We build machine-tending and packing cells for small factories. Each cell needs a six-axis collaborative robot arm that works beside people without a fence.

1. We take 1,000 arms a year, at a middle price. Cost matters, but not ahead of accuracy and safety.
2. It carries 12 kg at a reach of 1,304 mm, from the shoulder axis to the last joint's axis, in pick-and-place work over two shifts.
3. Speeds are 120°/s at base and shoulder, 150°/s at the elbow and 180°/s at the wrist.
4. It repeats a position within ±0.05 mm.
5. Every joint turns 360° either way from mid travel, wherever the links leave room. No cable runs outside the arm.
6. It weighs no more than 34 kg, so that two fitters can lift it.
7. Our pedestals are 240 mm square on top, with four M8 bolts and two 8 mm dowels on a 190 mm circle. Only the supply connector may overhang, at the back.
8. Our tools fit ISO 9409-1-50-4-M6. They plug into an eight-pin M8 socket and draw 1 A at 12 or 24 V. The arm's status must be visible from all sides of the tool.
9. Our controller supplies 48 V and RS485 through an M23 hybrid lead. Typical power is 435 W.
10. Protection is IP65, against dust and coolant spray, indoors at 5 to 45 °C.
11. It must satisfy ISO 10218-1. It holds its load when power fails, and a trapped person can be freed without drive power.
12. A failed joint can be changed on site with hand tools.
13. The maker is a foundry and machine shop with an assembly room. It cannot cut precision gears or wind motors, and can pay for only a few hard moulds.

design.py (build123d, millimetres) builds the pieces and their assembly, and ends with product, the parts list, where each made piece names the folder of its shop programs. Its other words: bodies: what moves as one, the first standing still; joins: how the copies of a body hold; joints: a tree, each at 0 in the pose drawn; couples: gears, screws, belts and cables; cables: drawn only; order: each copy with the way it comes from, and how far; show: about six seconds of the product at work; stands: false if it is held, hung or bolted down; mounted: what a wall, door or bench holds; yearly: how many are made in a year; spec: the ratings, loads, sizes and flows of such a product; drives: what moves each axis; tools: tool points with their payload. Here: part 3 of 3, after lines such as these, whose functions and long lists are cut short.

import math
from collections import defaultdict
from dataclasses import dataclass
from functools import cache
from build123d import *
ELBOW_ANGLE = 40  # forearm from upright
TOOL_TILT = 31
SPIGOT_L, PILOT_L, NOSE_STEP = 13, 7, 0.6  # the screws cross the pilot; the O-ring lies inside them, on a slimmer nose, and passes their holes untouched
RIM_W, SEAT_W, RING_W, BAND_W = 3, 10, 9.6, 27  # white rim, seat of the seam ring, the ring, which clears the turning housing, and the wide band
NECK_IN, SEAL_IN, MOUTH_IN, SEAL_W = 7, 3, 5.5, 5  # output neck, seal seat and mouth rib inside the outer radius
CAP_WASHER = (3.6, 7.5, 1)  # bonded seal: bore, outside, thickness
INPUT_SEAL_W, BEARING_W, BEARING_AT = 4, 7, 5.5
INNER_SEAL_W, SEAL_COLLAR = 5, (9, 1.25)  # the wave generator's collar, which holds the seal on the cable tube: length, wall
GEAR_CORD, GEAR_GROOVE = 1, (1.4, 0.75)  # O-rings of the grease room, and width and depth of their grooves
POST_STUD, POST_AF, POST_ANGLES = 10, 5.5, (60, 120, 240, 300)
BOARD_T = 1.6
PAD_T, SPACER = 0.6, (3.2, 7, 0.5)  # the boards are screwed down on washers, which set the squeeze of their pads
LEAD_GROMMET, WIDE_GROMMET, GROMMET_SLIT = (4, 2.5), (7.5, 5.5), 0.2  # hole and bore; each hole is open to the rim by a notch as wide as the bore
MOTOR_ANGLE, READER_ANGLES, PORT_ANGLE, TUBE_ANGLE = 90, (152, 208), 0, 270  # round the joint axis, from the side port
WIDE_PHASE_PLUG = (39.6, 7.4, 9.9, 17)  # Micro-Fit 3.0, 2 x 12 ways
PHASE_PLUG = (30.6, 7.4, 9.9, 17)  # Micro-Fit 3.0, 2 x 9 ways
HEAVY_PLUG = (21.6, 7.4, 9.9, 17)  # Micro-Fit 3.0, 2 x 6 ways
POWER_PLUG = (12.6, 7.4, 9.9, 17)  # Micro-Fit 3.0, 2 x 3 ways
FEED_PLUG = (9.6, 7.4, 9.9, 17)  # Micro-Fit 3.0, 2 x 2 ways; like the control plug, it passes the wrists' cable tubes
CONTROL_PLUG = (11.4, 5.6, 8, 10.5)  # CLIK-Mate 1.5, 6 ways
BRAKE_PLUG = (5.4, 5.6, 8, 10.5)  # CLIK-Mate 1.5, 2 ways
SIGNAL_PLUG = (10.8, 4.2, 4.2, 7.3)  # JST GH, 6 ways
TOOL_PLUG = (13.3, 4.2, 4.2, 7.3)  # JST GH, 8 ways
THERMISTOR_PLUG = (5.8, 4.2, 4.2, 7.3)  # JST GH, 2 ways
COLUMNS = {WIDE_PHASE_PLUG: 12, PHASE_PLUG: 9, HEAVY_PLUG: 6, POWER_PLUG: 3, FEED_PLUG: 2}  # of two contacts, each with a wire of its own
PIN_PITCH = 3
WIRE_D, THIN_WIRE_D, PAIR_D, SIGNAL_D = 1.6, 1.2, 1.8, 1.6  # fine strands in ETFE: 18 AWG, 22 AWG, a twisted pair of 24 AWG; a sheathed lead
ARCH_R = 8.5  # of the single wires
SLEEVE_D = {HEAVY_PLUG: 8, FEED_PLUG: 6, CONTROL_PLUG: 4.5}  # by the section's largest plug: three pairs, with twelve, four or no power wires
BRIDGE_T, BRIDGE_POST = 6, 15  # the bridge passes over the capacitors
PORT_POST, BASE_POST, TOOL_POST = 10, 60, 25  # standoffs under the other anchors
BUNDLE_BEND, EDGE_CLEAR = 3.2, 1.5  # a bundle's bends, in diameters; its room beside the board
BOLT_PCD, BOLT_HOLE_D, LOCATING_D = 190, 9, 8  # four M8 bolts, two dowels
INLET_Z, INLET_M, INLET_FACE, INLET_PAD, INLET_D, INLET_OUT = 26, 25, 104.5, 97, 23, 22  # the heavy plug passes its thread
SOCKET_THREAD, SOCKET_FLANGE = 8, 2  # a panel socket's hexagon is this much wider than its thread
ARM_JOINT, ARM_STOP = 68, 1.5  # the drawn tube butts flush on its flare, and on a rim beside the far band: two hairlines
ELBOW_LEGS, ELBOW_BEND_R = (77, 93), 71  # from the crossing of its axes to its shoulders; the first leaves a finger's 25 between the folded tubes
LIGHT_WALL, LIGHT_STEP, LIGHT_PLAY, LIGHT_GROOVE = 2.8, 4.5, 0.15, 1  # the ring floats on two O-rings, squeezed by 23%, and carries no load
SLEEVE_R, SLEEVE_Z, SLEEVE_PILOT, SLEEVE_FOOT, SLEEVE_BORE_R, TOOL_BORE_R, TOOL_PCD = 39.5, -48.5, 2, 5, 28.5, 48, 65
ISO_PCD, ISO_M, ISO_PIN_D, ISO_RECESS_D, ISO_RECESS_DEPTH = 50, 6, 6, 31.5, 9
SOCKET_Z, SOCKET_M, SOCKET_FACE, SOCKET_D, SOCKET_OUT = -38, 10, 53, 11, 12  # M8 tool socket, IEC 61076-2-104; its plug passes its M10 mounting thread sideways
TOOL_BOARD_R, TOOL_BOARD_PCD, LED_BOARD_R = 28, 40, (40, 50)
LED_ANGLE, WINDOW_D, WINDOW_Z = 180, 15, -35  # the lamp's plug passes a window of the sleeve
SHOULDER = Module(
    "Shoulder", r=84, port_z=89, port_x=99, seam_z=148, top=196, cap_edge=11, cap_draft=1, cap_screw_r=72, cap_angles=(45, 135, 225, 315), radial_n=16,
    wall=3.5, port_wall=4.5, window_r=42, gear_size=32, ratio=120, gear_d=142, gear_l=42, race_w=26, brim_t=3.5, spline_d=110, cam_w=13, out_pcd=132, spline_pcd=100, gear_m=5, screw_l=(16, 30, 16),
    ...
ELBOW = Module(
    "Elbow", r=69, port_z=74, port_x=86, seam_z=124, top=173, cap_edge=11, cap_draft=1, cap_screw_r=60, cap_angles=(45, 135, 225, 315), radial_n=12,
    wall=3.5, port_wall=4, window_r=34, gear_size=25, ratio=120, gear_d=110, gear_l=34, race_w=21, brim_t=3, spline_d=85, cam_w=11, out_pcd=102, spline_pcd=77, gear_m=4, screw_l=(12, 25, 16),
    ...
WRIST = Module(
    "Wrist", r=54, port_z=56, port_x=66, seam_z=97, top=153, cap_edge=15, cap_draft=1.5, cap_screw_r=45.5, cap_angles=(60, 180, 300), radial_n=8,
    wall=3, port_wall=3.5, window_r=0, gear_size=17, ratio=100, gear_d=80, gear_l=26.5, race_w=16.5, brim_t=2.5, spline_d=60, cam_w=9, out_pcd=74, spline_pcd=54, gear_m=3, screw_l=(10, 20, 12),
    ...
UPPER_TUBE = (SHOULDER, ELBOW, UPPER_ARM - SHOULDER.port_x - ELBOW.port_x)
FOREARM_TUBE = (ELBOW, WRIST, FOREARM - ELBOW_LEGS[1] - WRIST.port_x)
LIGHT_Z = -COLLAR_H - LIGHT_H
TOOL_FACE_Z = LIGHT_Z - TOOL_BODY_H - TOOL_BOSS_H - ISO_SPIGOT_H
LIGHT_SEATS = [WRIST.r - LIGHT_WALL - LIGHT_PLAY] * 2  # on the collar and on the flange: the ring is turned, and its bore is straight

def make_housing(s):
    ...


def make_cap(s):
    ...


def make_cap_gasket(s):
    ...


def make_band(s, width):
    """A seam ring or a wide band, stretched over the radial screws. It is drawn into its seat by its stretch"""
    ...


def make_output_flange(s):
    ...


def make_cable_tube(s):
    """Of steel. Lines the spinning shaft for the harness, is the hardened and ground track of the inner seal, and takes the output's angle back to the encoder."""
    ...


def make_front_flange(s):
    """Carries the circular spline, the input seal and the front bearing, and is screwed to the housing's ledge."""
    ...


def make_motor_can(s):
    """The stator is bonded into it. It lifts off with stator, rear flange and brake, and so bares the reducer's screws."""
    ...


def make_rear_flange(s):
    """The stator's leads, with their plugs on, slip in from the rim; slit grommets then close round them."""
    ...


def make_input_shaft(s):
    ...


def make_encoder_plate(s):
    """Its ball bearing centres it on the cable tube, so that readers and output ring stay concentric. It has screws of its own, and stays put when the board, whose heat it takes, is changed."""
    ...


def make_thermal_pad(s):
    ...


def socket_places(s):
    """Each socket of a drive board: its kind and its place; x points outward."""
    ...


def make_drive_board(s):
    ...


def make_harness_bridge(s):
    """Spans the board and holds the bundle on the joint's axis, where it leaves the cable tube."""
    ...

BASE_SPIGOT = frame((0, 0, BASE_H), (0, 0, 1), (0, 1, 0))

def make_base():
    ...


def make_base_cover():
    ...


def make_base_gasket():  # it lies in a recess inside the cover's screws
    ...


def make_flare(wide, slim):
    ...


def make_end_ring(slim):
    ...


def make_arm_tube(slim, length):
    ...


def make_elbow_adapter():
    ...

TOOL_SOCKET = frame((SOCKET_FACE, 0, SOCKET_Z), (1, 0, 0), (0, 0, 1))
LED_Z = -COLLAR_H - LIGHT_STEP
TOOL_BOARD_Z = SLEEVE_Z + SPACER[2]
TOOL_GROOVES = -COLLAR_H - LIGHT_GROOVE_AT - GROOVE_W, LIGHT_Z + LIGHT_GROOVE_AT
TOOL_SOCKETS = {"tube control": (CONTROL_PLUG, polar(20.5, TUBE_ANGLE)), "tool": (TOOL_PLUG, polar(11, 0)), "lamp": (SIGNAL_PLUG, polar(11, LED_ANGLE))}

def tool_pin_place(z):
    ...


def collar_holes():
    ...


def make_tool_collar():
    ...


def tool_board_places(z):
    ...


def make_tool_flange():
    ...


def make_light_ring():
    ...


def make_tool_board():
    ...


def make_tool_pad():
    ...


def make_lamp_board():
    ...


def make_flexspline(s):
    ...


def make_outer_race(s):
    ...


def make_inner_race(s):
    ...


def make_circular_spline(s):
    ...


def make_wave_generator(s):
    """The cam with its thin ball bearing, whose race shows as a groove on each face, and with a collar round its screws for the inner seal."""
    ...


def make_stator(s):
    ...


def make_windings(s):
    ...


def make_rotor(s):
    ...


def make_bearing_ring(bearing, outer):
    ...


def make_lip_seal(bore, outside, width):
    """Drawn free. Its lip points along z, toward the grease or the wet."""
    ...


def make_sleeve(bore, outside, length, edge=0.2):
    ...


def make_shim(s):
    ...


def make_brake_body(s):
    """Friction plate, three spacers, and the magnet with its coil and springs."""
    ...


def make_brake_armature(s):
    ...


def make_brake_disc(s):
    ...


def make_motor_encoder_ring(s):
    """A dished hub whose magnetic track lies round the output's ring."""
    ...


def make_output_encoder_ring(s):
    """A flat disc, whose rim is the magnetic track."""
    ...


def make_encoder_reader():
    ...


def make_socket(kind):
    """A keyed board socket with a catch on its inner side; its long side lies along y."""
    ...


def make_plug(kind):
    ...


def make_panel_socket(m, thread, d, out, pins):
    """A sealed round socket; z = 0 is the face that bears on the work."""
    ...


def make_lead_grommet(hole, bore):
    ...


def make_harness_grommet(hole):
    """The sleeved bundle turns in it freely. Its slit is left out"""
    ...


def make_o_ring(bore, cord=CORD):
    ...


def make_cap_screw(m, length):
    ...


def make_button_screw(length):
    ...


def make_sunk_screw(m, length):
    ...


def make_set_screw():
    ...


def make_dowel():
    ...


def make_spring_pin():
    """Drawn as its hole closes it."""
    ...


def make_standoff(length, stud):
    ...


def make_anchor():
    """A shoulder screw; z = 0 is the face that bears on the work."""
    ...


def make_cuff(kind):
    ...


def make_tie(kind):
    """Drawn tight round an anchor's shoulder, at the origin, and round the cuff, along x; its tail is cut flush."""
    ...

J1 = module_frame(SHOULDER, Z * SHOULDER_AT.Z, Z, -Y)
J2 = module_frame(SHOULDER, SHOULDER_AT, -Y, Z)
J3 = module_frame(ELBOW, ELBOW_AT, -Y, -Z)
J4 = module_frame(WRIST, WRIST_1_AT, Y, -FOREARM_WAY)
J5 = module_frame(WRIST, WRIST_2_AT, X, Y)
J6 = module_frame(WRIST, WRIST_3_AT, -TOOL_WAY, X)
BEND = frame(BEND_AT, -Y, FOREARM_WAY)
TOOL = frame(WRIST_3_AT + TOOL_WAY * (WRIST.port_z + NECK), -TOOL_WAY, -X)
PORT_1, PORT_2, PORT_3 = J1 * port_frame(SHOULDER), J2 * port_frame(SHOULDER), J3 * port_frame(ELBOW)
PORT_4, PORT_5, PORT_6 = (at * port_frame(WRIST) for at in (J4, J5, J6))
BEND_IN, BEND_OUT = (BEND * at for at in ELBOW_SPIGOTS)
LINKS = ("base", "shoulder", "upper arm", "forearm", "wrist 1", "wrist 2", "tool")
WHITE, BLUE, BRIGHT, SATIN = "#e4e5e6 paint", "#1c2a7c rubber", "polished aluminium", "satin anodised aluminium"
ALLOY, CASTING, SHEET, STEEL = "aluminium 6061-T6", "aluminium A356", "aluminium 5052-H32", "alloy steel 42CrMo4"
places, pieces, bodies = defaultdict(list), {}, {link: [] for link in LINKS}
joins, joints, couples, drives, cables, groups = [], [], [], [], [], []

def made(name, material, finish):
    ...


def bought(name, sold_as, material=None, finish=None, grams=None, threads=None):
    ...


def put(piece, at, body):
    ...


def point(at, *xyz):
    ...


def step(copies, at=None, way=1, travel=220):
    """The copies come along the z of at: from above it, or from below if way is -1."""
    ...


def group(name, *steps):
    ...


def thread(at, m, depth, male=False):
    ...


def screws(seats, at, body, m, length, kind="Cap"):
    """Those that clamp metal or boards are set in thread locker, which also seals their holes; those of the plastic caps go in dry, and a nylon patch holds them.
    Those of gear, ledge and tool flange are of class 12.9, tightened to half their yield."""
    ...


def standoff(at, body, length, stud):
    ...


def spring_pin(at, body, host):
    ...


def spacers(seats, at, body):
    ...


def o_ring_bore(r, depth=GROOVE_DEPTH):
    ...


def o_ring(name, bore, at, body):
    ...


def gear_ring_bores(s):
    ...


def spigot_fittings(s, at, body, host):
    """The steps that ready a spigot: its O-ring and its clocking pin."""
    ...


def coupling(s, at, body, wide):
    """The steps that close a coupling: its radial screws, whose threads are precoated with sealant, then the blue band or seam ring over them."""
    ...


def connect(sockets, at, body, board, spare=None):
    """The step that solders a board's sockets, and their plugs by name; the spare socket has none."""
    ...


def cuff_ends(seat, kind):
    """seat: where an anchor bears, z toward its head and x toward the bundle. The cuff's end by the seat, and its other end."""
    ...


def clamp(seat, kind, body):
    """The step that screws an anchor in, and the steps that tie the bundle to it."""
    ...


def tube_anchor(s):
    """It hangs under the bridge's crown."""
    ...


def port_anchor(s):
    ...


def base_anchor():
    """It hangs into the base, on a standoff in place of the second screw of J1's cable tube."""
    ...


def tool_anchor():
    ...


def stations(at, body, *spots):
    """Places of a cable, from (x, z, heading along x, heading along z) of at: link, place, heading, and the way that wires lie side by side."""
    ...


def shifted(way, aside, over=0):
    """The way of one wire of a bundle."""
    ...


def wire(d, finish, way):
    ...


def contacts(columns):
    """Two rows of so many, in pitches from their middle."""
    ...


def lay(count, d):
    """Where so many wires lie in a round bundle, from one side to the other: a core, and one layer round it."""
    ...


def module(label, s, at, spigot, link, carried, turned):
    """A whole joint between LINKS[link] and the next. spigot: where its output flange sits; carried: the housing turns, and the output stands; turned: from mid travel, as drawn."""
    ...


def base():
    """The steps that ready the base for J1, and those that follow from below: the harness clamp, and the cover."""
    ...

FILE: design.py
def tool_end():
    body, top_z = "tool", TOOL_BOARD_Z + BOARD_T
    flange = put(made("Tool flange", ALLOY, BRIGHT), TOOL, body)
    collar = put(made("Tool collar", ALLOY, BRIGHT), TOOL, body)
    pad = put(made("Tool pad", "silicone", "#7f8fa6 rubber"), TOOL * Pos(0, 0, TOOL_BOARD_Z - (SPACER[2] + PAD_T) / 2), body)
    board = put(made("Tool board", "FR4", "green"), TOOL * Pos(0, 0, TOOL_BOARD_Z), body)
    lamps = put(made("Lamp board", "FR4", "white"), TOOL * Pos(0, 0, LED_Z) * Rot(180, 0, 0), body)
    ring = put(made("Light ring", "PC", "#dcecff plastic"), TOOL * Pos(0, 0, LIGHT_Z + LIGHT_PLAY), body)
    socket = bought("Tool connector", "circular connector M8 A, 8 pins, panel, front mount, 30 V, 1.5 A, IP67, with its O-ring and lead", "brass", "nickel", 8, [thread(Pos(0, 0, 0), SOCKET_M, SOCKET_THREAD, True)])
    joins.append([lamps, collar, "glue"])
    sockets, plugs = connect(TOOL_SOCKETS, TOOL * Pos(0, 0, top_z), body, board)
    upper, lower = (o_ring("Light ring seal", o_ring_bore(r, LIGHT_GROOVE), TOOL * Pos(0, 0, z), body) for r, z in zip(LIGHT_SEATS, TOOL_GROOVES))
    electronics = group("tool board", step(board), sockets)
    screwed, posted = tool_board_places(top_z)
    on_post, tie = clamp(TOOL * tool_anchor(), CONTROL_PLUG, body)
    top = group("tool collar", step(collar), step(lamps, TOOL, -1), upper, *spigot_fittings(WRIST, TOOL, body, collar))
    plug_z = top_z + SIGNAL_PLUG[3]
    window = [(11, plug_z, 0, 1), (17, plug_z + 6, 1, 0), (SLEEVE_R - 2, WINDOW_Z, 1, 0)]
    for y in (-1.5, 1.5):
        wire(SIGNAL_D, "grey plastic", stations(TOOL * Pos(0, y, 0), body, *window[:2], (SLEEVE_R - 2, SOCKET_Z, 1, 0), (SOCKET_FACE - SOCKET_THREAD, SOCKET_Z, 1, 0)))
    wire(SIGNAL_D, "grey plastic", stations(TOOL * Rot(0, 0, LED_ANGLE), body, *window, (sum(LED_BOARD_R) / 2, WINDOW_Z + 7.5, 0, 1), (sum(LED_BOARD_R) / 2, LED_Z - BOARD_T, 0, 1)))
    return group("tool end", step(flange), spring_pin(TOOL * tool_pin_place(SLEEVE_Z), body, flange), step(put(socket, TOOL * TOOL_SOCKET, body), TOOL * TOOL_SOCKET, travel=30),
                 step(pad, TOOL), spacers(tool_board_places(SLEEVE_Z), TOOL, body), step(electronics, TOOL), step(screws([screwed], TOOL, body, 3, 8), TOOL), step(standoff(TOOL * posted, body, TOOL_POST, 8), TOOL), on_post,
                 lower, step(ring, TOOL), step(top, TOOL), step(screws(collar_holes()[0].places, TOOL, body, 4, 12), TOOL), step(plugs.values(), TOOL, travel=100), *tie)


def arm_tube(name, at, length, body):
    flare, tube = put(made(f"{name} flare", ALLOY, SATIN), at, body), put(made(f"{name} tube", ALLOY, SATIN), at * Pos(0, 0, ARM_JOINT), body)
    ring = put(made(f"{name} end ring", ALLOY, SATIN), at * Pos(0, 0, length) * Rot(180, 0, 0), body)
    joins.extend([[tube, flare, "glue"], [ring, tube, "glue"]])
    return group(f"{name} tube, bonded", step(flare), step(tube, at, travel=40), step(ring, at, travel=40))


def assembly_order():
    """Two halves, from the tool inward and from the base outward, so that each module's port is still bare when its output is screwed on. The caps go on last."""
    sizes = SHOULDER, SHOULDER, ELBOW, WRIST, WRIST, WRIST
    spigots = BASE_SPIGOT, PORT_1, BEND_IN, PORT_5, PORT_6, TOOL
    turned = 0, 0, ELBOW_ANGLE, ELBOW_ANGLE - 90, -TOOL_TILT, 0
    built, closing = zip(*(module(f"J{k + 1}", sizes[k], at, spigots[k], k, k < 2, turned[k]) for k, at in enumerate((J1, J2, J3, J4, J5, J6))))
    upper, fore = arm_tube("Upper", PORT_2, UPPER_TUBE[2], "upper arm"), arm_tube("Forearm", BEND_OUT, FOREARM_TUBE[2], "forearm")
    casting = put(made("Elbow adapter", CASTING, WHITE), BEND, "forearm")
    elbow = group("elbow adapter", step(casting), *(s for at in (BEND_IN, BEND_OUT) for s in spigot_fittings(ELBOW, at, "forearm", casting)))

    def joined(*chain):
        return [one for what, s, at, way, link, wide in chain for one in (step(what, at, way, 40 if link else 40 + BASE_POST), *coupling(s, at, LINKS[link], wide))]

    outer_half = group("outer half", step(tool_end()), *joined(
        (built[5], WRIST, TOOL, 1, 6, False), (built[4], WRIST, PORT_6, 1, 5, False), (built[3], WRIST, PORT_5, 1, 4, False),
        (fore, WRIST, PORT_4, 1, 3, True), (elbow, ELBOW, BEND_OUT, -1, 3, True), (built[2], ELBOW, BEND_IN, 1, 3, False)))
    foot, sole = base()
    steps = foot + joined((built[0], SHOULDER, BASE_SPIGOT, 1, 0, False)) + sole + joined((built[1], SHOULDER, PORT_1, 1, 1, False), (upper, SHOULDER, PORT_2, 1, 2, True), (outer_half, ELBOW, PORT_3, -1, 2, True))
    return [*groups, *steps, *(s for joint in closing for s in joint)]


# ---------------------------------------------------------------- the harness
def back(way):
    return [(body, place, -along, side) for body, place, along, side in way[::-1]]


def twist(a, b):
    """Stations on the straight from a to b, over which the wires turn from the one lie to the other."""
    turn = a[3].get_signed_angle(b[3], a[2])
    return [((a if t < 0.5 else b)[0], a[1] + (b[1] - a[1]) * t, a[2], a[3].rotate(Axis((0, 0, 0), a[2]), turn * t)) for t in (0.25, 0.5, 0.75)]


def straight(a, b):
    return [*a, *twist(a[-1], b[0]), *b]


def into_contact(cuff, packed, contact):
    """One wire, from its place in the bundle at a cuff's end into its contact: over an arch, or by two bends if the plug faces the cuff. cuff: the station there, heading out."""
    body, middle, along, side = cuff
    start, end, up = shifted([cuff], *packed)[0][1], contact.position, Plane(contact).z_dir
    drop = (start - end).dot(up)
    across = end - start + up * drop
    way = across.normalized()
    r = min(ARCH_R - (start - middle).dot(way) if along.dot(up) > 0 else drop / 2, across.length / 2)
    crown = [start + along * r + way * x for x in ((r, across.length - r) if across.length > 2 * r + 0.5 else (r,))]
    falling = [start + across] * (along.dot(up) > 0 and drop > 0.5)
    return [*((body, place, way, side) for place in crown), *((body, place, -up, side) for place in (*falling, end))]


def plug_contacts(at, *sockets):
    """Where a section's wires enter its plugs: the power wires, then the three pairs."""
    pins = [(kind, place, contacts(COLUMNS[kind]) if kind in COLUMNS else [(-1, 0), (0, 0), (1, 0)]) for kind, place in sockets]
    return [at * place * Pos(over * PIN_PITCH, aside * PIN_PITCH, kind[3]) for kind, place, grid in pins for aside, over in grid]


def board_contacts(s, at, use, powered=True):
    return plug_contacts(at * Pos(0, 0, s.socket_z), *(socket_places(s)[name] for name in [use] * powered + [f"{use} control"]))


def through_cuff(seat, kind, body):
    """The way of a bundle through a clamp, toward its anchor's head."""
    return [station for end in cuff_ends(seat, kind) for station in stations(end, body, (0, 0, 0, 1))]


def lying_as(way, model):
    return [(body, place, along, model[3]) for body, place, along, _ in way]


def port_end(s, at, body):
    """A section's contacts, and its bundle's way from their clamp down beside the cartridge and out of the side port."""
    d = SLEEVE_D[s.port_plug]
    r, bend = s.board_r + EDGE_CLEAR + d / 2, BUNDLE_BEND * d
    way = stations(at, body, (r, s.plate_z - 2, 0, -1), (r, s.port_z + bend, 0, -1), (r + bend, s.port_z, 1, 0), (s.port_x + 6, s.port_z, 1, 0))
    return board_contacts(s, at, "port"), back(through_cuff(at * port_anchor(s), s.port_plug, body)) + way


def tube_end(s, at, body, kind, beyond):
    """Likewise, from the clamp under the bridge down the cable tube and on through the stations beyond."""
    down = stations(at * Rot(0, 0, TUBE_ANGLE), body, (0, s.plate_z - 2, 0, -1))
    mouth = (beyond[0][0], Vector(point(at, 0, 0, s.gear_z)), down[0][2], beyond[0][3])
    return board_contacts(s, at, "tube", kind in COLUMNS), lying_as(through_cuff(at * tube_anchor(s), kind, body), down[0]) + straight(down, [mouth]) + beyond


def harness_section(kind, start, way, end):
    """The sleeve runs along the way, and the wires lie in it; beyond its ends they fan out to the contacts start and end."""
    power = ["red plastic" if aside > 0 else "black plastic" for aside, _ in contacts(COLUMNS.get(kind, 0))]
    packed = sorted(lay(len(power) + 3, PAIR_D), key=lambda place: place[1])
    wire(SLEEVE_D[kind], "#2b2b2d fabric", way)
    for k, (aside, over) in enumerate(sorted(packed[:-3]) + sorted(packed[-3:])):
        head, tail = back(into_contact(back(way)[-1], (aside, -over), start[k])), into_contact(way[-1], (aside, over), end[k]) if end else []
        wire(WIRE_D if k < len(power) else PAIR_D, [*power, "purple plastic", "orange plastic", "brown plastic"][k], head + shifted(way, aside, over) + tail)


def harness():
    """Seven finished, tested sections, each in a PTFE braid. Each is fitted at the socket, side port or tool board first; its other plugs pass through the next tube as that coupling closes.
    Each is clamped on both sides of its joint, at mid travel and with 3 of slack, so that no twist, pull or swing reaches a plug. A full turn draws the outer wires in by 1 at most.
    It spreads over 220 or more between the cuffs (2.3% shear at the skin of a power wire); in J6, which has only the pairs' cores of 0.9, over 155 (1.8%)."""
    inlet = stations(Rot(0, 0, 90), "base", (40, INLET_Z, 1, 0), (INLET_FACE - SOCKET_THREAD, INLET_Z, 1, 0))
    inlet = lying_as(through_cuff(base_anchor(), HEAVY_PLUG, "base"), inlet[0]) + inlet
    bend = stations(BEND, "forearm", (0, ELBOW_BEND_R, 0, -1), (ELBOW_BEND_R, 0, 1, 0))
    ports = [port_end(*joint) for joint in ((SHOULDER, J1, "shoulder"), (SHOULDER, J2, "upper arm"), (ELBOW, J3, "upper arm"), (WRIST, J4, "forearm"), (WRIST, J5, "wrist 1"), (WRIST, J6, "wrist 2"))]
    pins, ways = [contact for contact, _ in ports], [back(way) for _, way in ports]
    tool = plug_contacts(TOOL * Pos(0, 0, TOOL_BOARD_Z + BOARD_T), TOOL_SOCKETS["tube control"])
    harness_section(HEAVY_PLUG, pins[1], straight(back(ways[1]), ways[2]), pins[2])
    for kind, s, at, body, beyond, end in ((HEAVY_PLUG, SHOULDER, J1, "shoulder", inlet, None), (HEAVY_PLUG, SHOULDER, J2, "upper arm", ways[0], pins[0]),
                                           (FEED_PLUG, ELBOW, J3, "upper arm", straight(bend, ways[3]), pins[3]), (FEED_PLUG, WRIST, J4, "forearm", ways[4], pins[4]),
                                           (FEED_PLUG, WRIST, J5, "wrist 1", ways[5], pins[5]), (CONTROL_PLUG, WRIST, J6, "wrist 2", back(through_cuff(TOOL * tool_anchor(), CONTROL_PLUG, "tool")), tool)):
        harness_section(kind, *tube_end(s, at, body, kind, beyond), end)


order = assembly_order()
harness()


def copies(name, shape):
    return [at * shape for at in places[name]]


if __name__ == "__main__":
    assembly = Compound(children=[
        *copies("Base", make_base()),  # Base
        *copies("Base gasket", make_base_gasket()),  # Base gasket
        *copies("Base cover", make_base_cover()),  # Base cover
        *copies("Shoulder front flange", make_front_flange(SHOULDER)),  # Shoulder front flange
        *copies("Shoulder motor can", make_motor_can(SHOULDER)),  # Shoulder motor can
        *copies("Shoulder input shaft", make_input_shaft(SHOULDER)),  # Shoulder input shaft
        *copies("Shoulder rear flange", make_rear_flange(SHOULDER)),  # Shoulder rear flange
        *copies("Shoulder output flange", make_output_flange(SHOULDER)),  # Shoulder output flange
        *copies("Shoulder cable tube", make_cable_tube(SHOULDER)),  # Shoulder cable tube
        *copies("Shoulder housing", make_housing(SHOULDER)),  # Shoulder housing
        *copies("Shoulder encoder plate", make_encoder_plate(SHOULDER)),  # Shoulder encoder plate
        *copies("Shoulder thermal pad", make_thermal_pad(SHOULDER)),  # Shoulder thermal pad
        *copies("Shoulder drive board", make_drive_board(SHOULDER)),  # Shoulder drive board
        *copies("Shoulder harness bridge", make_harness_bridge(SHOULDER)),  # Shoulder harness bridge
        *copies("Shoulder cap gasket", make_cap_gasket(SHOULDER)),  # Shoulder cap gasket
        *copies("Shoulder cap", make_cap(SHOULDER)),  # Shoulder cap
        *copies("Shoulder seam ring", make_band(SHOULDER, RING_W)),  # Shoulder seam ring
        *copies("Shoulder band", make_band(SHOULDER, BAND_W)),  # Shoulder band
        *copies("Shoulder input seal", make_lip_seal(2 * SHOULDER.shaft_r, SHOULDER.input_seal_d, INPUT_SEAL_W)),  # Shoulder input seal
        *copies("Shoulder front bearing outer ring", make_bearing_ring(SHOULDER.front_bearing, outer=True)),  # Shoulder front bearing outer ring
        *copies("Shoulder front bearing inner ring", make_bearing_ring(SHOULDER.front_bearing, outer=False)),  # Shoulder front bearing inner ring
        *copies("Shoulder rear bearing outer ring", make_bearing_ring(SHOULDER.rear_bearing, outer=True)),  # Shoulder rear bearing outer ring
        *copies("Shoulder rear bearing inner ring", make_bearing_ring(SHOULDER.rear_bearing, outer=False)),  # Shoulder rear bearing inner ring
        *copies("Shoulder flexspline", make_flexspline(SHOULDER)),  # Shoulder flexspline
        *copies("Shoulder wave generator", make_wave_generator(SHOULDER)),  # Shoulder wave generator
        *copies("Shoulder circular spline", make_circular_spline(SHOULDER)),  # Shoulder circular spline
        *copies("Shoulder inner race", make_inner_race(SHOULDER)),  # Shoulder inner race
        *copies("Shoulder outer race", make_outer_race(SHOULDER)),  # Shoulder outer race
        *copies("Shoulder stator", make_stator(SHOULDER)),  # Shoulder stator
        *copies("Shoulder windings", make_windings(SHOULDER)),  # Shoulder windings
        *copies("Shoulder rotor", make_rotor(SHOULDER)),  # Shoulder rotor
        *copies("Shoulder brake magnet", make_brake_body(SHOULDER)),  # Shoulder brake magnet
        *copies("Shoulder brake armature", make_brake_armature(SHOULDER)),  # Shoulder brake armature
        *copies("Shoulder brake disc", make_brake_disc(SHOULDER)),  # Shoulder brake disc
        *copies("Shoulder tube bearing outer ring", make_bearing_ring(SHOULDER.tube_bearing, outer=True)),  # Shoulder tube bearing outer ring
        *copies("Shoulder tube bearing inner ring", make_bearing_ring(SHOULDER.tube_bearing, outer=False)),  # Shoulder tube bearing inner ring
        *copies("Shoulder bearing shim", make_shim(SHOULDER)),  # Shoulder bearing shim
        *copies("Shoulder inner seal", make_lip_seal(SHOULDER.tube_d, SHOULDER.inner_seal_d, INNER_SEAL_W)),  # Shoulder inner seal
        *copies("Shoulder flexspline O-ring", make_o_ring(gear_ring_bores(SHOULDER)["flexspline"], GEAR_CORD)),  # Shoulder flexspline O-ring
        *copies("Shoulder spline O-ring", make_o_ring(gear_ring_bores(SHOULDER)["spline"], GEAR_CORD)),  # Shoulder spline O-ring
        *copies("Shoulder tube O-ring", make_o_ring(gear_ring_bores(SHOULDER)["tube"], GEAR_CORD)),  # Shoulder tube O-ring
        *copies("Shoulder motor encoder ring", make_motor_encoder_ring(SHOULDER)),  # Shoulder motor encoder ring
        *copies("Shoulder output encoder ring", make_output_encoder_ring(SHOULDER)),  # Shoulder output encoder ring
        *copies("Shoulder output seal", make_lip_seal(2 * (SHOULDER.r - NECK_IN), 2 * (SHOULDER.r - SEAL_IN), SEAL_W)),  # Shoulder output seal
        *copies("Shoulder O-ring", make_o_ring(o_ring_bore(SHOULDER.skirt_r - NOSE_STEP))),  # Shoulder O-ring
        *copies("Elbow front flange", make_front_flange(ELBOW)),  # Elbow front flange
        *copies("Elbow motor can", make_motor_can(ELBOW)),  # Elbow motor can
        *copies("Elbow input shaft", make_input_shaft(ELBOW)),  # Elbow input shaft
        *copies("Elbow rear flange", make_rear_flange(ELBOW)),  # Elbow rear flange
        *copies("Elbow output flange", make_output_flange(ELBOW)),  # Elbow output flange
        *copies("Elbow cable tube", make_cable_tube(ELBOW)),  # Elbow cable tube
        *copies("Elbow housing", make_housing(ELBOW)),  # Elbow housing
        *copies("Elbow encoder plate", make_encoder_plate(ELBOW)),  # Elbow encoder plate
        *copies("Elbow thermal pad", make_thermal_pad(ELBOW)),  # Elbow thermal pad
        *copies("Elbow drive board", make_drive_board(ELBOW)),  # Elbow drive board
        *copies("Elbow harness bridge", make_harness_bridge(ELBOW)),  # Elbow harness bridge

        *copies("Elbow cap gasket", make_cap_gasket(ELBOW)),  # Elbow cap gasket
        *copies("Elbow cap", make_cap(ELBOW)),  # Elbow cap
        *copies("Upper flare", make_flare(*UPPER_TUBE[:2])),  # Upper flare
        *copies("Upper tube", make_arm_tube(*UPPER_TUBE[1:])),  # Upper tube
        *copies("Upper end ring", make_end_ring(UPPER_TUBE[1])),  # Upper end ring
        *copies("Forearm flare", make_flare(*FOREARM_TUBE[:2])),  # Forearm flare
        *copies("Forearm tube", make_arm_tube(*FOREARM_TUBE[1:])),  # Forearm tube
        *copies("Forearm end ring", make_end_ring(FOREARM_TUBE[1])),  # Forearm end ring
        *copies("Elbow adapter", make_elbow_adapter()),  # Elbow adapter
        *copies("Elbow band", make_band(ELBOW, BAND_W)),  # Elbow band
        *copies("Elbow seam ring", make_band(ELBOW, RING_W)),  # Elbow seam ring
        *copies("Elbow input seal", make_lip_seal(2 * ELBOW.shaft_r, ELBOW.input_seal_d, INPUT_SEAL_W)),  # Elbow input seal
        *copies("Elbow front bearing outer ring", make_bearing_ring(ELBOW.front_bearing, outer=True)),  # Elbow front bearing outer ring
        *copies("Elbow front bearing inner ring", make_bearing_ring(ELBOW.front_bearing, outer=False)),  # Elbow front bearing inner ring
        *copies("Elbow rear bearing outer ring", make_bearing_ring(ELBOW.rear_bearing, outer=True)),  # Elbow rear bearing outer ring
        *copies("Elbow rear bearing inner ring", make_bearing_ring(ELBOW.rear_bearing, outer=False)),  # Elbow rear bearing inner ring
        *copies("Elbow flexspline", make_flexspline(ELBOW)),  # Elbow flexspline
        *copies("Elbow wave generator", make_wave_generator(ELBOW)),  # Elbow wave generator
        *copies("Elbow circular spline", make_circular_spline(ELBOW)),  # Elbow circular spline
        *copies("Elbow inner race", make_inner_race(ELBOW)),  # Elbow inner race
        *copies("Elbow outer race", make_outer_race(ELBOW)),  # Elbow outer race
        *copies("Elbow stator", make_stator(ELBOW)),  # Elbow stator
        *copies("Elbow windings", make_windings(ELBOW)),  # Elbow windings
        *copies("Elbow rotor", make_rotor(ELBOW)),  # Elbow rotor
        *copies("Elbow brake magnet", make_brake_body(ELBOW)),  # Elbow brake magnet
        *copies("Elbow brake armature", make_brake_armature(ELBOW)),  # Elbow brake armature
        *copies("Elbow brake disc", make_brake_disc(ELBOW)),  # Elbow brake disc
        *copies("Elbow tube bearing outer ring", make_bearing_ring(ELBOW.tube_bearing, outer=True)),  # Elbow tube bearing outer ring
        *copies("Elbow tube bearing inner ring", make_bearing_ring(ELBOW.tube_bearing, outer=False)),  # Elbow tube bearing inner ring
        *copies("Elbow bearing shim", make_shim(ELBOW)),  # Elbow bearing shim
        *copies("Elbow inner seal", make_lip_seal(ELBOW.tube_d, ELBOW.inner_seal_d, INNER_SEAL_W)),  # Elbow inner seal
        *copies("Elbow flexspline O-ring", make_o_ring(gear_ring_bores(ELBOW)["flexspline"], GEAR_CORD)),  # Elbow flexspline O-ring
        *copies("Elbow spline O-ring", make_o_ring(gear_ring_bores(ELBOW)["spline"], GEAR_CORD)),  # Elbow spline O-ring
        *copies("Elbow tube O-ring", make_o_ring(gear_ring_bores(ELBOW)["tube"], GEAR_CORD)),  # Elbow tube O-ring
        *copies("Elbow motor encoder ring", make_motor_encoder_ring(ELBOW)),  # Elbow motor encoder ring
        *copies("Elbow output encoder ring", make_output_encoder_ring(ELBOW)),  # Elbow output encoder ring
        *copies("Elbow output seal", make_lip_seal(2 * (ELBOW.r - NECK_IN), 2 * (ELBOW.r - SEAL_IN), SEAL_W)),  # Elbow output seal
        *copies("Elbow O-ring", make_o_ring(o_ring_bore(ELBOW.skirt_r - NOSE_STEP))),  # Elbow O-ring
        *copies("Wrist front flange", make_front_flange(WRIST)),  # Wrist front flange
        *copies("Wrist motor can", make_motor_can(WRIST)),  # Wrist motor can
        *copies("Wrist input shaft", make_input_shaft(WRIST)),  # Wrist input shaft
        *copies("Wrist rear flange", make_rear_flange(WRIST)),  # Wrist rear flange
        *copies("Wrist output flange", make_output_flange(WRIST)),  # Wrist output flange
        *copies("Wrist cable tube", make_cable_tube(WRIST)),  # Wrist cable tube
        *copies("Wrist housing", make_housing(WRIST)),  # Wrist housing
        *copies("Wrist encoder plate", make_encoder_plate(WRIST)),  # Wrist encoder plate
        *copies("Wrist thermal pad", make_thermal_pad(WRIST)),  # Wrist thermal pad
        *copies("Wrist drive board", make_drive_board(WRIST)),  # Wrist drive board
        *copies("Wrist harness bridge", make_harness_bridge(WRIST)),  # Wrist harness bridge
        *copies("Wrist cap gasket", make_cap_gasket(WRIST)),  # Wrist cap gasket
        *copies("Wrist cap", make_cap(WRIST)),  # Wrist cap
        *copies("Wrist band", make_band(WRIST, BAND_W)),  # Wrist band
        *copies("Wrist seam ring", make_band(WRIST, RING_W)),  # Wrist seam ring
        *copies("Wrist input seal", make_lip_seal(2 * WRIST.shaft_r, WRIST.input_seal_d, INPUT_SEAL_W)),  # Wrist input seal
        *copies("Wrist front bearing outer ring", make_bearing_ring(WRIST.front_bearing, outer=True)),  # Wrist front bearing outer ring
        *copies("Wrist front bearing inner ring", make_bearing_ring(WRIST.front_bearing, outer=False)),  # Wrist front bearing inner ring
        *copies("Wrist rear bearing outer ring", make_bearing_ring(WRIST.rear_bearing, outer=True)),  # Wrist rear bearing outer ring
        *copies("Wrist rear bearing inner ring", make_bearing_ring(WRIST.rear_bearing, outer=False)),  # Wrist rear bearing inner ring
        *copies("Wrist flexspline", make_flexspline(WRIST)),  # Wrist flexspline
        *copies("Wrist wave generator", make_wave_generator(WRIST)),  # Wrist wave generator
        *copies("Wrist circular spline", make_circular_spline(WRIST)),  # Wrist circular spline
        *copies("Wrist inner race", make_inner_race(WRIST)),  # Wrist inner race
        *copies("Wrist outer race", make_outer_race(WRIST)),  # Wrist outer race
        *copies("Wrist stator", make_stator(WRIST)),  # Wrist stator
        *copies("Wrist windings", make_windings(WRIST)),  # Wrist windings
        *copies("Wrist rotor", make_rotor(WRIST)),  # Wrist rotor
        *copies("Wrist brake magnet", make_brake_body(WRIST)),  # Wrist brake magnet
        *copies("Wrist brake armature", make_brake_armature(WRIST)),  # Wrist brake armature
        *copies("Wrist brake disc", make_brake_disc(WRIST)),  # Wrist brake disc
        *copies("Wrist tube bearing outer ring", make_bearing_ring(WRIST.tube_bearing, outer=True)),  # Wrist tube bearing outer ring
        *copies("Wrist tube bearing inner ring", make_bearing_ring(WRIST.tube_bearing, outer=False)),  # Wrist tube bearing inner ring
        *copies("Wrist bearing shim", make_shim(WRIST)),  # Wrist bearing shim
        *copies("Wrist inner seal", make_lip_seal(WRIST.tube_d, WRIST.inner_seal_d, INNER_SEAL_W)),  # Wrist inner seal
        *copies("Wrist flexspline O-ring", make_o_ring(gear_ring_bores(WRIST)["flexspline"], GEAR_CORD)),  # Wrist flexspline O-ring
        *copies("Wrist spline O-ring", make_o_ring(gear_ring_bores(WRIST)["spline"], GEAR_CORD)),  # Wrist spline O-ring
        *copies("Wrist tube O-ring", make_o_ring(gear_ring_bores(WRIST)["tube"], GEAR_CORD)),  # Wrist tube O-ring
        *copies("Wrist motor encoder ring", make_motor_encoder_ring(WRIST)),  # Wrist motor encoder ring
        *copies("Wrist output encoder ring", make_output_encoder_ring(WRIST)),  # Wrist output encoder ring
        *copies("Wrist output seal", make_lip_seal(2 * (WRIST.r - NECK_IN), 2 * (WRIST.r - SEAL_IN), SEAL_W)),  # Wrist output seal
        *copies("Wrist O-ring", make_o_ring(o_ring_bore(WRIST.skirt_r - NOSE_STEP))),  # Wrist O-ring
        *copies("Tool flange", make_tool_flange()),  # Tool flange
        *copies("Tool collar", make_tool_collar()),  # Tool collar
        *copies("Tool pad", make_tool_pad()),  # Tool pad
        *copies("Tool board", make_tool_board()),  # Tool board
        *copies("Lamp board", make_lamp_board()),  # Lamp board
        *copies("Light ring", make_light_ring()),  # Light ring
        *copies("Lead grommet", make_lead_grommet(*LEAD_GROMMET)),  # Lead grommet
        *copies("Wide lead grommet", make_lead_grommet(*WIDE_GROMMET)),  # Wide lead grommet
        *copies("Spring pin", make_spring_pin()),  # Spring pin
        *copies("Cap seal", make_sleeve(*CAP_WASHER)),  # Cap seal
        *copies("Harness grommet 24", make_harness_grommet(SHOULDER.board_hole_d)),  # Harness grommet 24
        *copies("Anchor screw", make_anchor()),  # Anchor screw
        *copies("Heavy cuff", make_cuff(HEAVY_PLUG)),  # Heavy cuff
        *copies("Feed cuff", make_cuff(FEED_PLUG)),  # Feed cuff
        *copies("Control cuff", make_cuff(CONTROL_PLUG)),  # Control cuff
        *copies("Cable tie 9.5", make_tie(HEAVY_PLUG)),  # Cable tie 9.5
        *copies("Cable tie 7.5", make_tie(FEED_PLUG)),  # Cable tie 7.5
        *copies("Wide phase socket", make_socket(WIDE_PHASE_PLUG)),  # Wide phase socket
        *copies("Wide phase plug", make_plug(WIDE_PHASE_PLUG)),  # Wide phase plug
        *copies("Phase socket", make_socket(PHASE_PLUG)),  # Phase socket
        *copies("Phase plug", make_plug(PHASE_PLUG)),  # Phase plug
        *copies("Heavy socket", make_socket(HEAVY_PLUG)),  # Heavy socket
        *copies("Heavy plug", make_plug(HEAVY_PLUG)),  # Heavy plug
        *copies("Brake socket", make_socket(BRAKE_PLUG)),  # Brake socket
        *copies("Brake plug", make_plug(BRAKE_PLUG)),  # Brake plug
        *copies("Signal socket", make_socket(SIGNAL_PLUG)),  # Signal socket
        *copies("Signal plug", make_plug(SIGNAL_PLUG)),  # Signal plug
        *copies("Encoder reader", make_encoder_reader()),  # Encoder reader
        *copies("Spacer washer", make_sleeve(*SPACER, edge=0)),  # Spacer washer
        *copies("Clocking pin", make_dowel()),  # Clocking pin
        *copies("Harness grommet 16", make_harness_grommet(WRIST.board_hole_d)),  # Harness grommet 16
        *copies("Power socket", make_socket(POWER_PLUG)),  # Power socket
        *copies("Power plug", make_plug(POWER_PLUG)),  # Power plug
        *copies("Feed socket", make_socket(FEED_PLUG)),  # Feed socket
        *copies("Feed plug", make_plug(FEED_PLUG)),  # Feed plug
        *copies("Control socket", make_socket(CONTROL_PLUG)),  # Control socket
        *copies("Control plug", make_plug(CONTROL_PLUG)),  # Control plug
        *copies("Thermistor socket", make_socket(THERMISTOR_PLUG)),  # Thermistor socket
        *copies("Thermistor plug", make_plug(THERMISTOR_PLUG)),  # Thermistor plug
        *copies("Tool socket", make_socket(TOOL_PLUG)),  # Tool socket
        *copies("Tool plug", make_plug(TOOL_PLUG)),  # Tool plug
        *copies("Light ring seal", make_o_ring(o_ring_bore(LIGHT_SEATS[0], LIGHT_GROOVE))),  # Light ring seal
        *copies("Tool connector", make_panel_socket(SOCKET_M, SOCKET_THREAD, SOCKET_D, SOCKET_OUT, 8)),  # Tool connector
        *copies("Supply socket", make_panel_socket(INLET_M, SOCKET_THREAD, INLET_D, INLET_OUT, 10)),  # Supply socket
        *copies("Standoff M3x20+6", make_standoff(20, 6)),  # Standoff M3x20+6
        *copies("Standoff M3x40+10", make_standoff(SHOULDER.post_l, POST_STUD)),  # Standoff M3x40+10
        *copies("Standoff M3x38+10", make_standoff(ELBOW.post_l, POST_STUD)),  # Standoff M3x38+10
        *copies("Standoff M3x35+6", make_standoff(35, 6)),  # Standoff M3x35+6
        *copies("Standoff M3x50+6", make_standoff(50, 6)),  # Standoff M3x50+6
        *copies("Standoff M3x55+6", make_standoff(55, 6)),  # Standoff M3x55+6
        *copies("Standoff M3x10+6", make_standoff(PORT_POST, 6)),  # Standoff M3x10+6
        *copies("Standoff M3x15+6", make_standoff(BRIDGE_POST, 6)),  # Standoff M3x15+6
        *copies("Standoff M3x25+8", make_standoff(TOOL_POST, 8)),  # Standoff M3x25+8
        *copies("Standoff M3x60+8", make_standoff(BASE_POST, 8)),  # Standoff M3x60+8
        *copies("Button screw M3x6", make_button_screw(6)),  # Button screw M3x6
        *copies("Button screw M3x8", make_button_screw(8)),  # Button screw M3x8
        *copies("Button screw M3x12", make_button_screw(12)),  # Button screw M3x12
        *copies("Cap screw M3x10", make_cap_screw(3, 10)),  # Cap screw M3x10
        *copies("Cap screw M3x12", make_cap_screw(3, 12)),  # Cap screw M3x12
        *copies("Cap screw M3x16", make_cap_screw(3, 16)),  # Cap screw M3x16
        *copies("Cap screw M3x20", make_cap_screw(3, 20)),  # Cap screw M3x20
        *copies("Cap screw M3x35", make_cap_screw(3, 35)),  # Cap screw M3x35
        *copies("Cap screw M3x45", make_cap_screw(3, 45)),  # Cap screw M3x45
        *copies("Cap screw M3x55", make_cap_screw(3, 55)),  # Cap screw M3x55
        *copies("Cap screw M3x8", make_cap_screw(3, 8)),  # Cap screw M3x8
        *copies("Cap screw M4x12", make_cap_screw(4, 12)),  # Cap screw M4x12
        *copies("Cap screw M4x25", make_cap_screw(4, 25)),  # Cap screw M4x25
        *copies("Cap screw M5x16", make_cap_screw(5, 16)),  # Cap screw M5x16
        *copies("Cap screw M5x30", make_cap_screw(5, 30)),  # Cap screw M5x30
        *copies("Set screw M3x4", make_set_screw()),  # Set screw M3x4
        *copies("Sunk screw M3x8", make_sunk_screw(3, 8)),  # Sunk screw M3x8
        *copies("Sunk screw M4x10", make_sunk_screw(4, 10)),  # Sunk screw M4x10
    ])

product = {
    "name": "Six-axis collaborative robot arm",
    "yearly": 1000,
    "pieces": pieces,
    "bodies": bodies,
    "joins": joins,
    "joints": joints,  # the controller's two turns each; it shuns the poses where links meet: the elbow folded beyond 165 degrees, or the last module swung onto the forearm
    "couples": couples,
    "drives": drives,
    "tools": [{"on": "Tool flange-1", "at": point(TOOL, 0, 0, TOOL_FACE_Z), "payload_kg": 12}],
    # Rails. Four of 48 V come from the controller, each with its fuse there, through the supply socket and from board to board. Earth goes through the socket's shell to the base.
    # Motor rail, 9 A usual and 28 A at most, on red and black: six wires and pins a pole (33 A) as far as the elbow; there a 12 A fuse, and two a pole (14 A) to the wrists.
    #   It feeds the bridges alone. The controller's braking resistor, which holds it under 51 V, lies on the arm's side of the contactor.
    # Gate rail, 0.2 A, and brake rail, 1.2 A, on the orange pair. The gate rail is the only source of each board's 12 V converter, and so of its gate drivers.
    # Logic rail, 2 A, always on, and its return, on the brown pair: each board's 3.3 V converter (0.3 A: controller, transceiver, readers), the tool and the lamp.
    # Stop: the button's two channels open the contactor, the gate rail and the brake rail. No motor can feed those two, so the bridges are off and the brakes close, whatever
    #   the firmware does; a motor that runs on makes 42 V at most.
    # To free a person, the brake rail alone is fed, from any 48 V source, and the cap of the joint is taken off. While the button on its board is held, one MOSFET opens that brake
    #   and another shorts the motor through three diodes; no microcontroller or bus takes part. The joint then turns by hand, but slowly: stretched level under full payload, the tool
    #   sinks at 0.2 m/s, and a helper who lifts it with 235 N keeps it still. Let go, the button closes the brake. While the gate rail is live, the button is dead.
    # 12 or 24 V, 3 A: a switchable step-down converter on the tool board, for the tool connector: 1 A a pin, over the fused supply pin and the short-proof digital lines.
    #   The analogue input and output share the RS485 pins.
    # Lamp board: 48 V, 0.04 A, through a fuse and three MOSFETs of the tool board, by a grey lead.
    # Each motor: three half bridges of its joint's board (25, 15 or 6 A rms at most), by yellow, green and blue. Its thermistor: an input there, by a white pair.
    #   A phase peaks at 35, 21 or 8.5 A; its eight, six or two wires and pins bear 40, 30 or 13 A for good.
    # Each brake: a 0.5 A fuse, a MOSFET and a 36 V clamp there, by a grey pair. Each encoder reader: a BiSS input there, by a grey six-core lead.
    # Bus: the purple pair (RS485), from the supply socket through all seven boards.
    "cables": cables,
    "order": order,
    "show": [
        {"light": True, "seconds": 0.3},
        {"move": {"J1": 45, "J2": 20, "J3": 55, "J4": 75, "J5": TOOL_TILT, "J6": -180}, "seconds": 1.2},
        {"move": {"J2": 36, "J3": 62, "J4": 98}, "seconds": 0.6},
        {"move": {"J2": 20, "J3": 55, "J4": 75}, "seconds": 0.6},
        {"move": {"J1": -75, "J6": 180}, "seconds": 2},
        {"move": {"J2": 48, "J3": 35, "J4": 83}, "seconds": 0.6},
        {"move": {"J1": 0, "J2": 0, "J3": 0, "J4": 0, "J5": 0, "J6": 0}, "seconds": 1.2},
    ],
    "stands": False,
    "mounted": ["Base-1"],
    "spec": {"grams": 34000, "volts": 48, "watts": 435, "ip": 65, "loads": [{"on": "Tool flange-1", "newtons": 118, "way": [0, 0, -1]}],
             "mates": [["Tool flange-1", f"PCD {ISO_PCD}"], ["Base-1", f"PCD {BOLT_PCD}"]]},
}
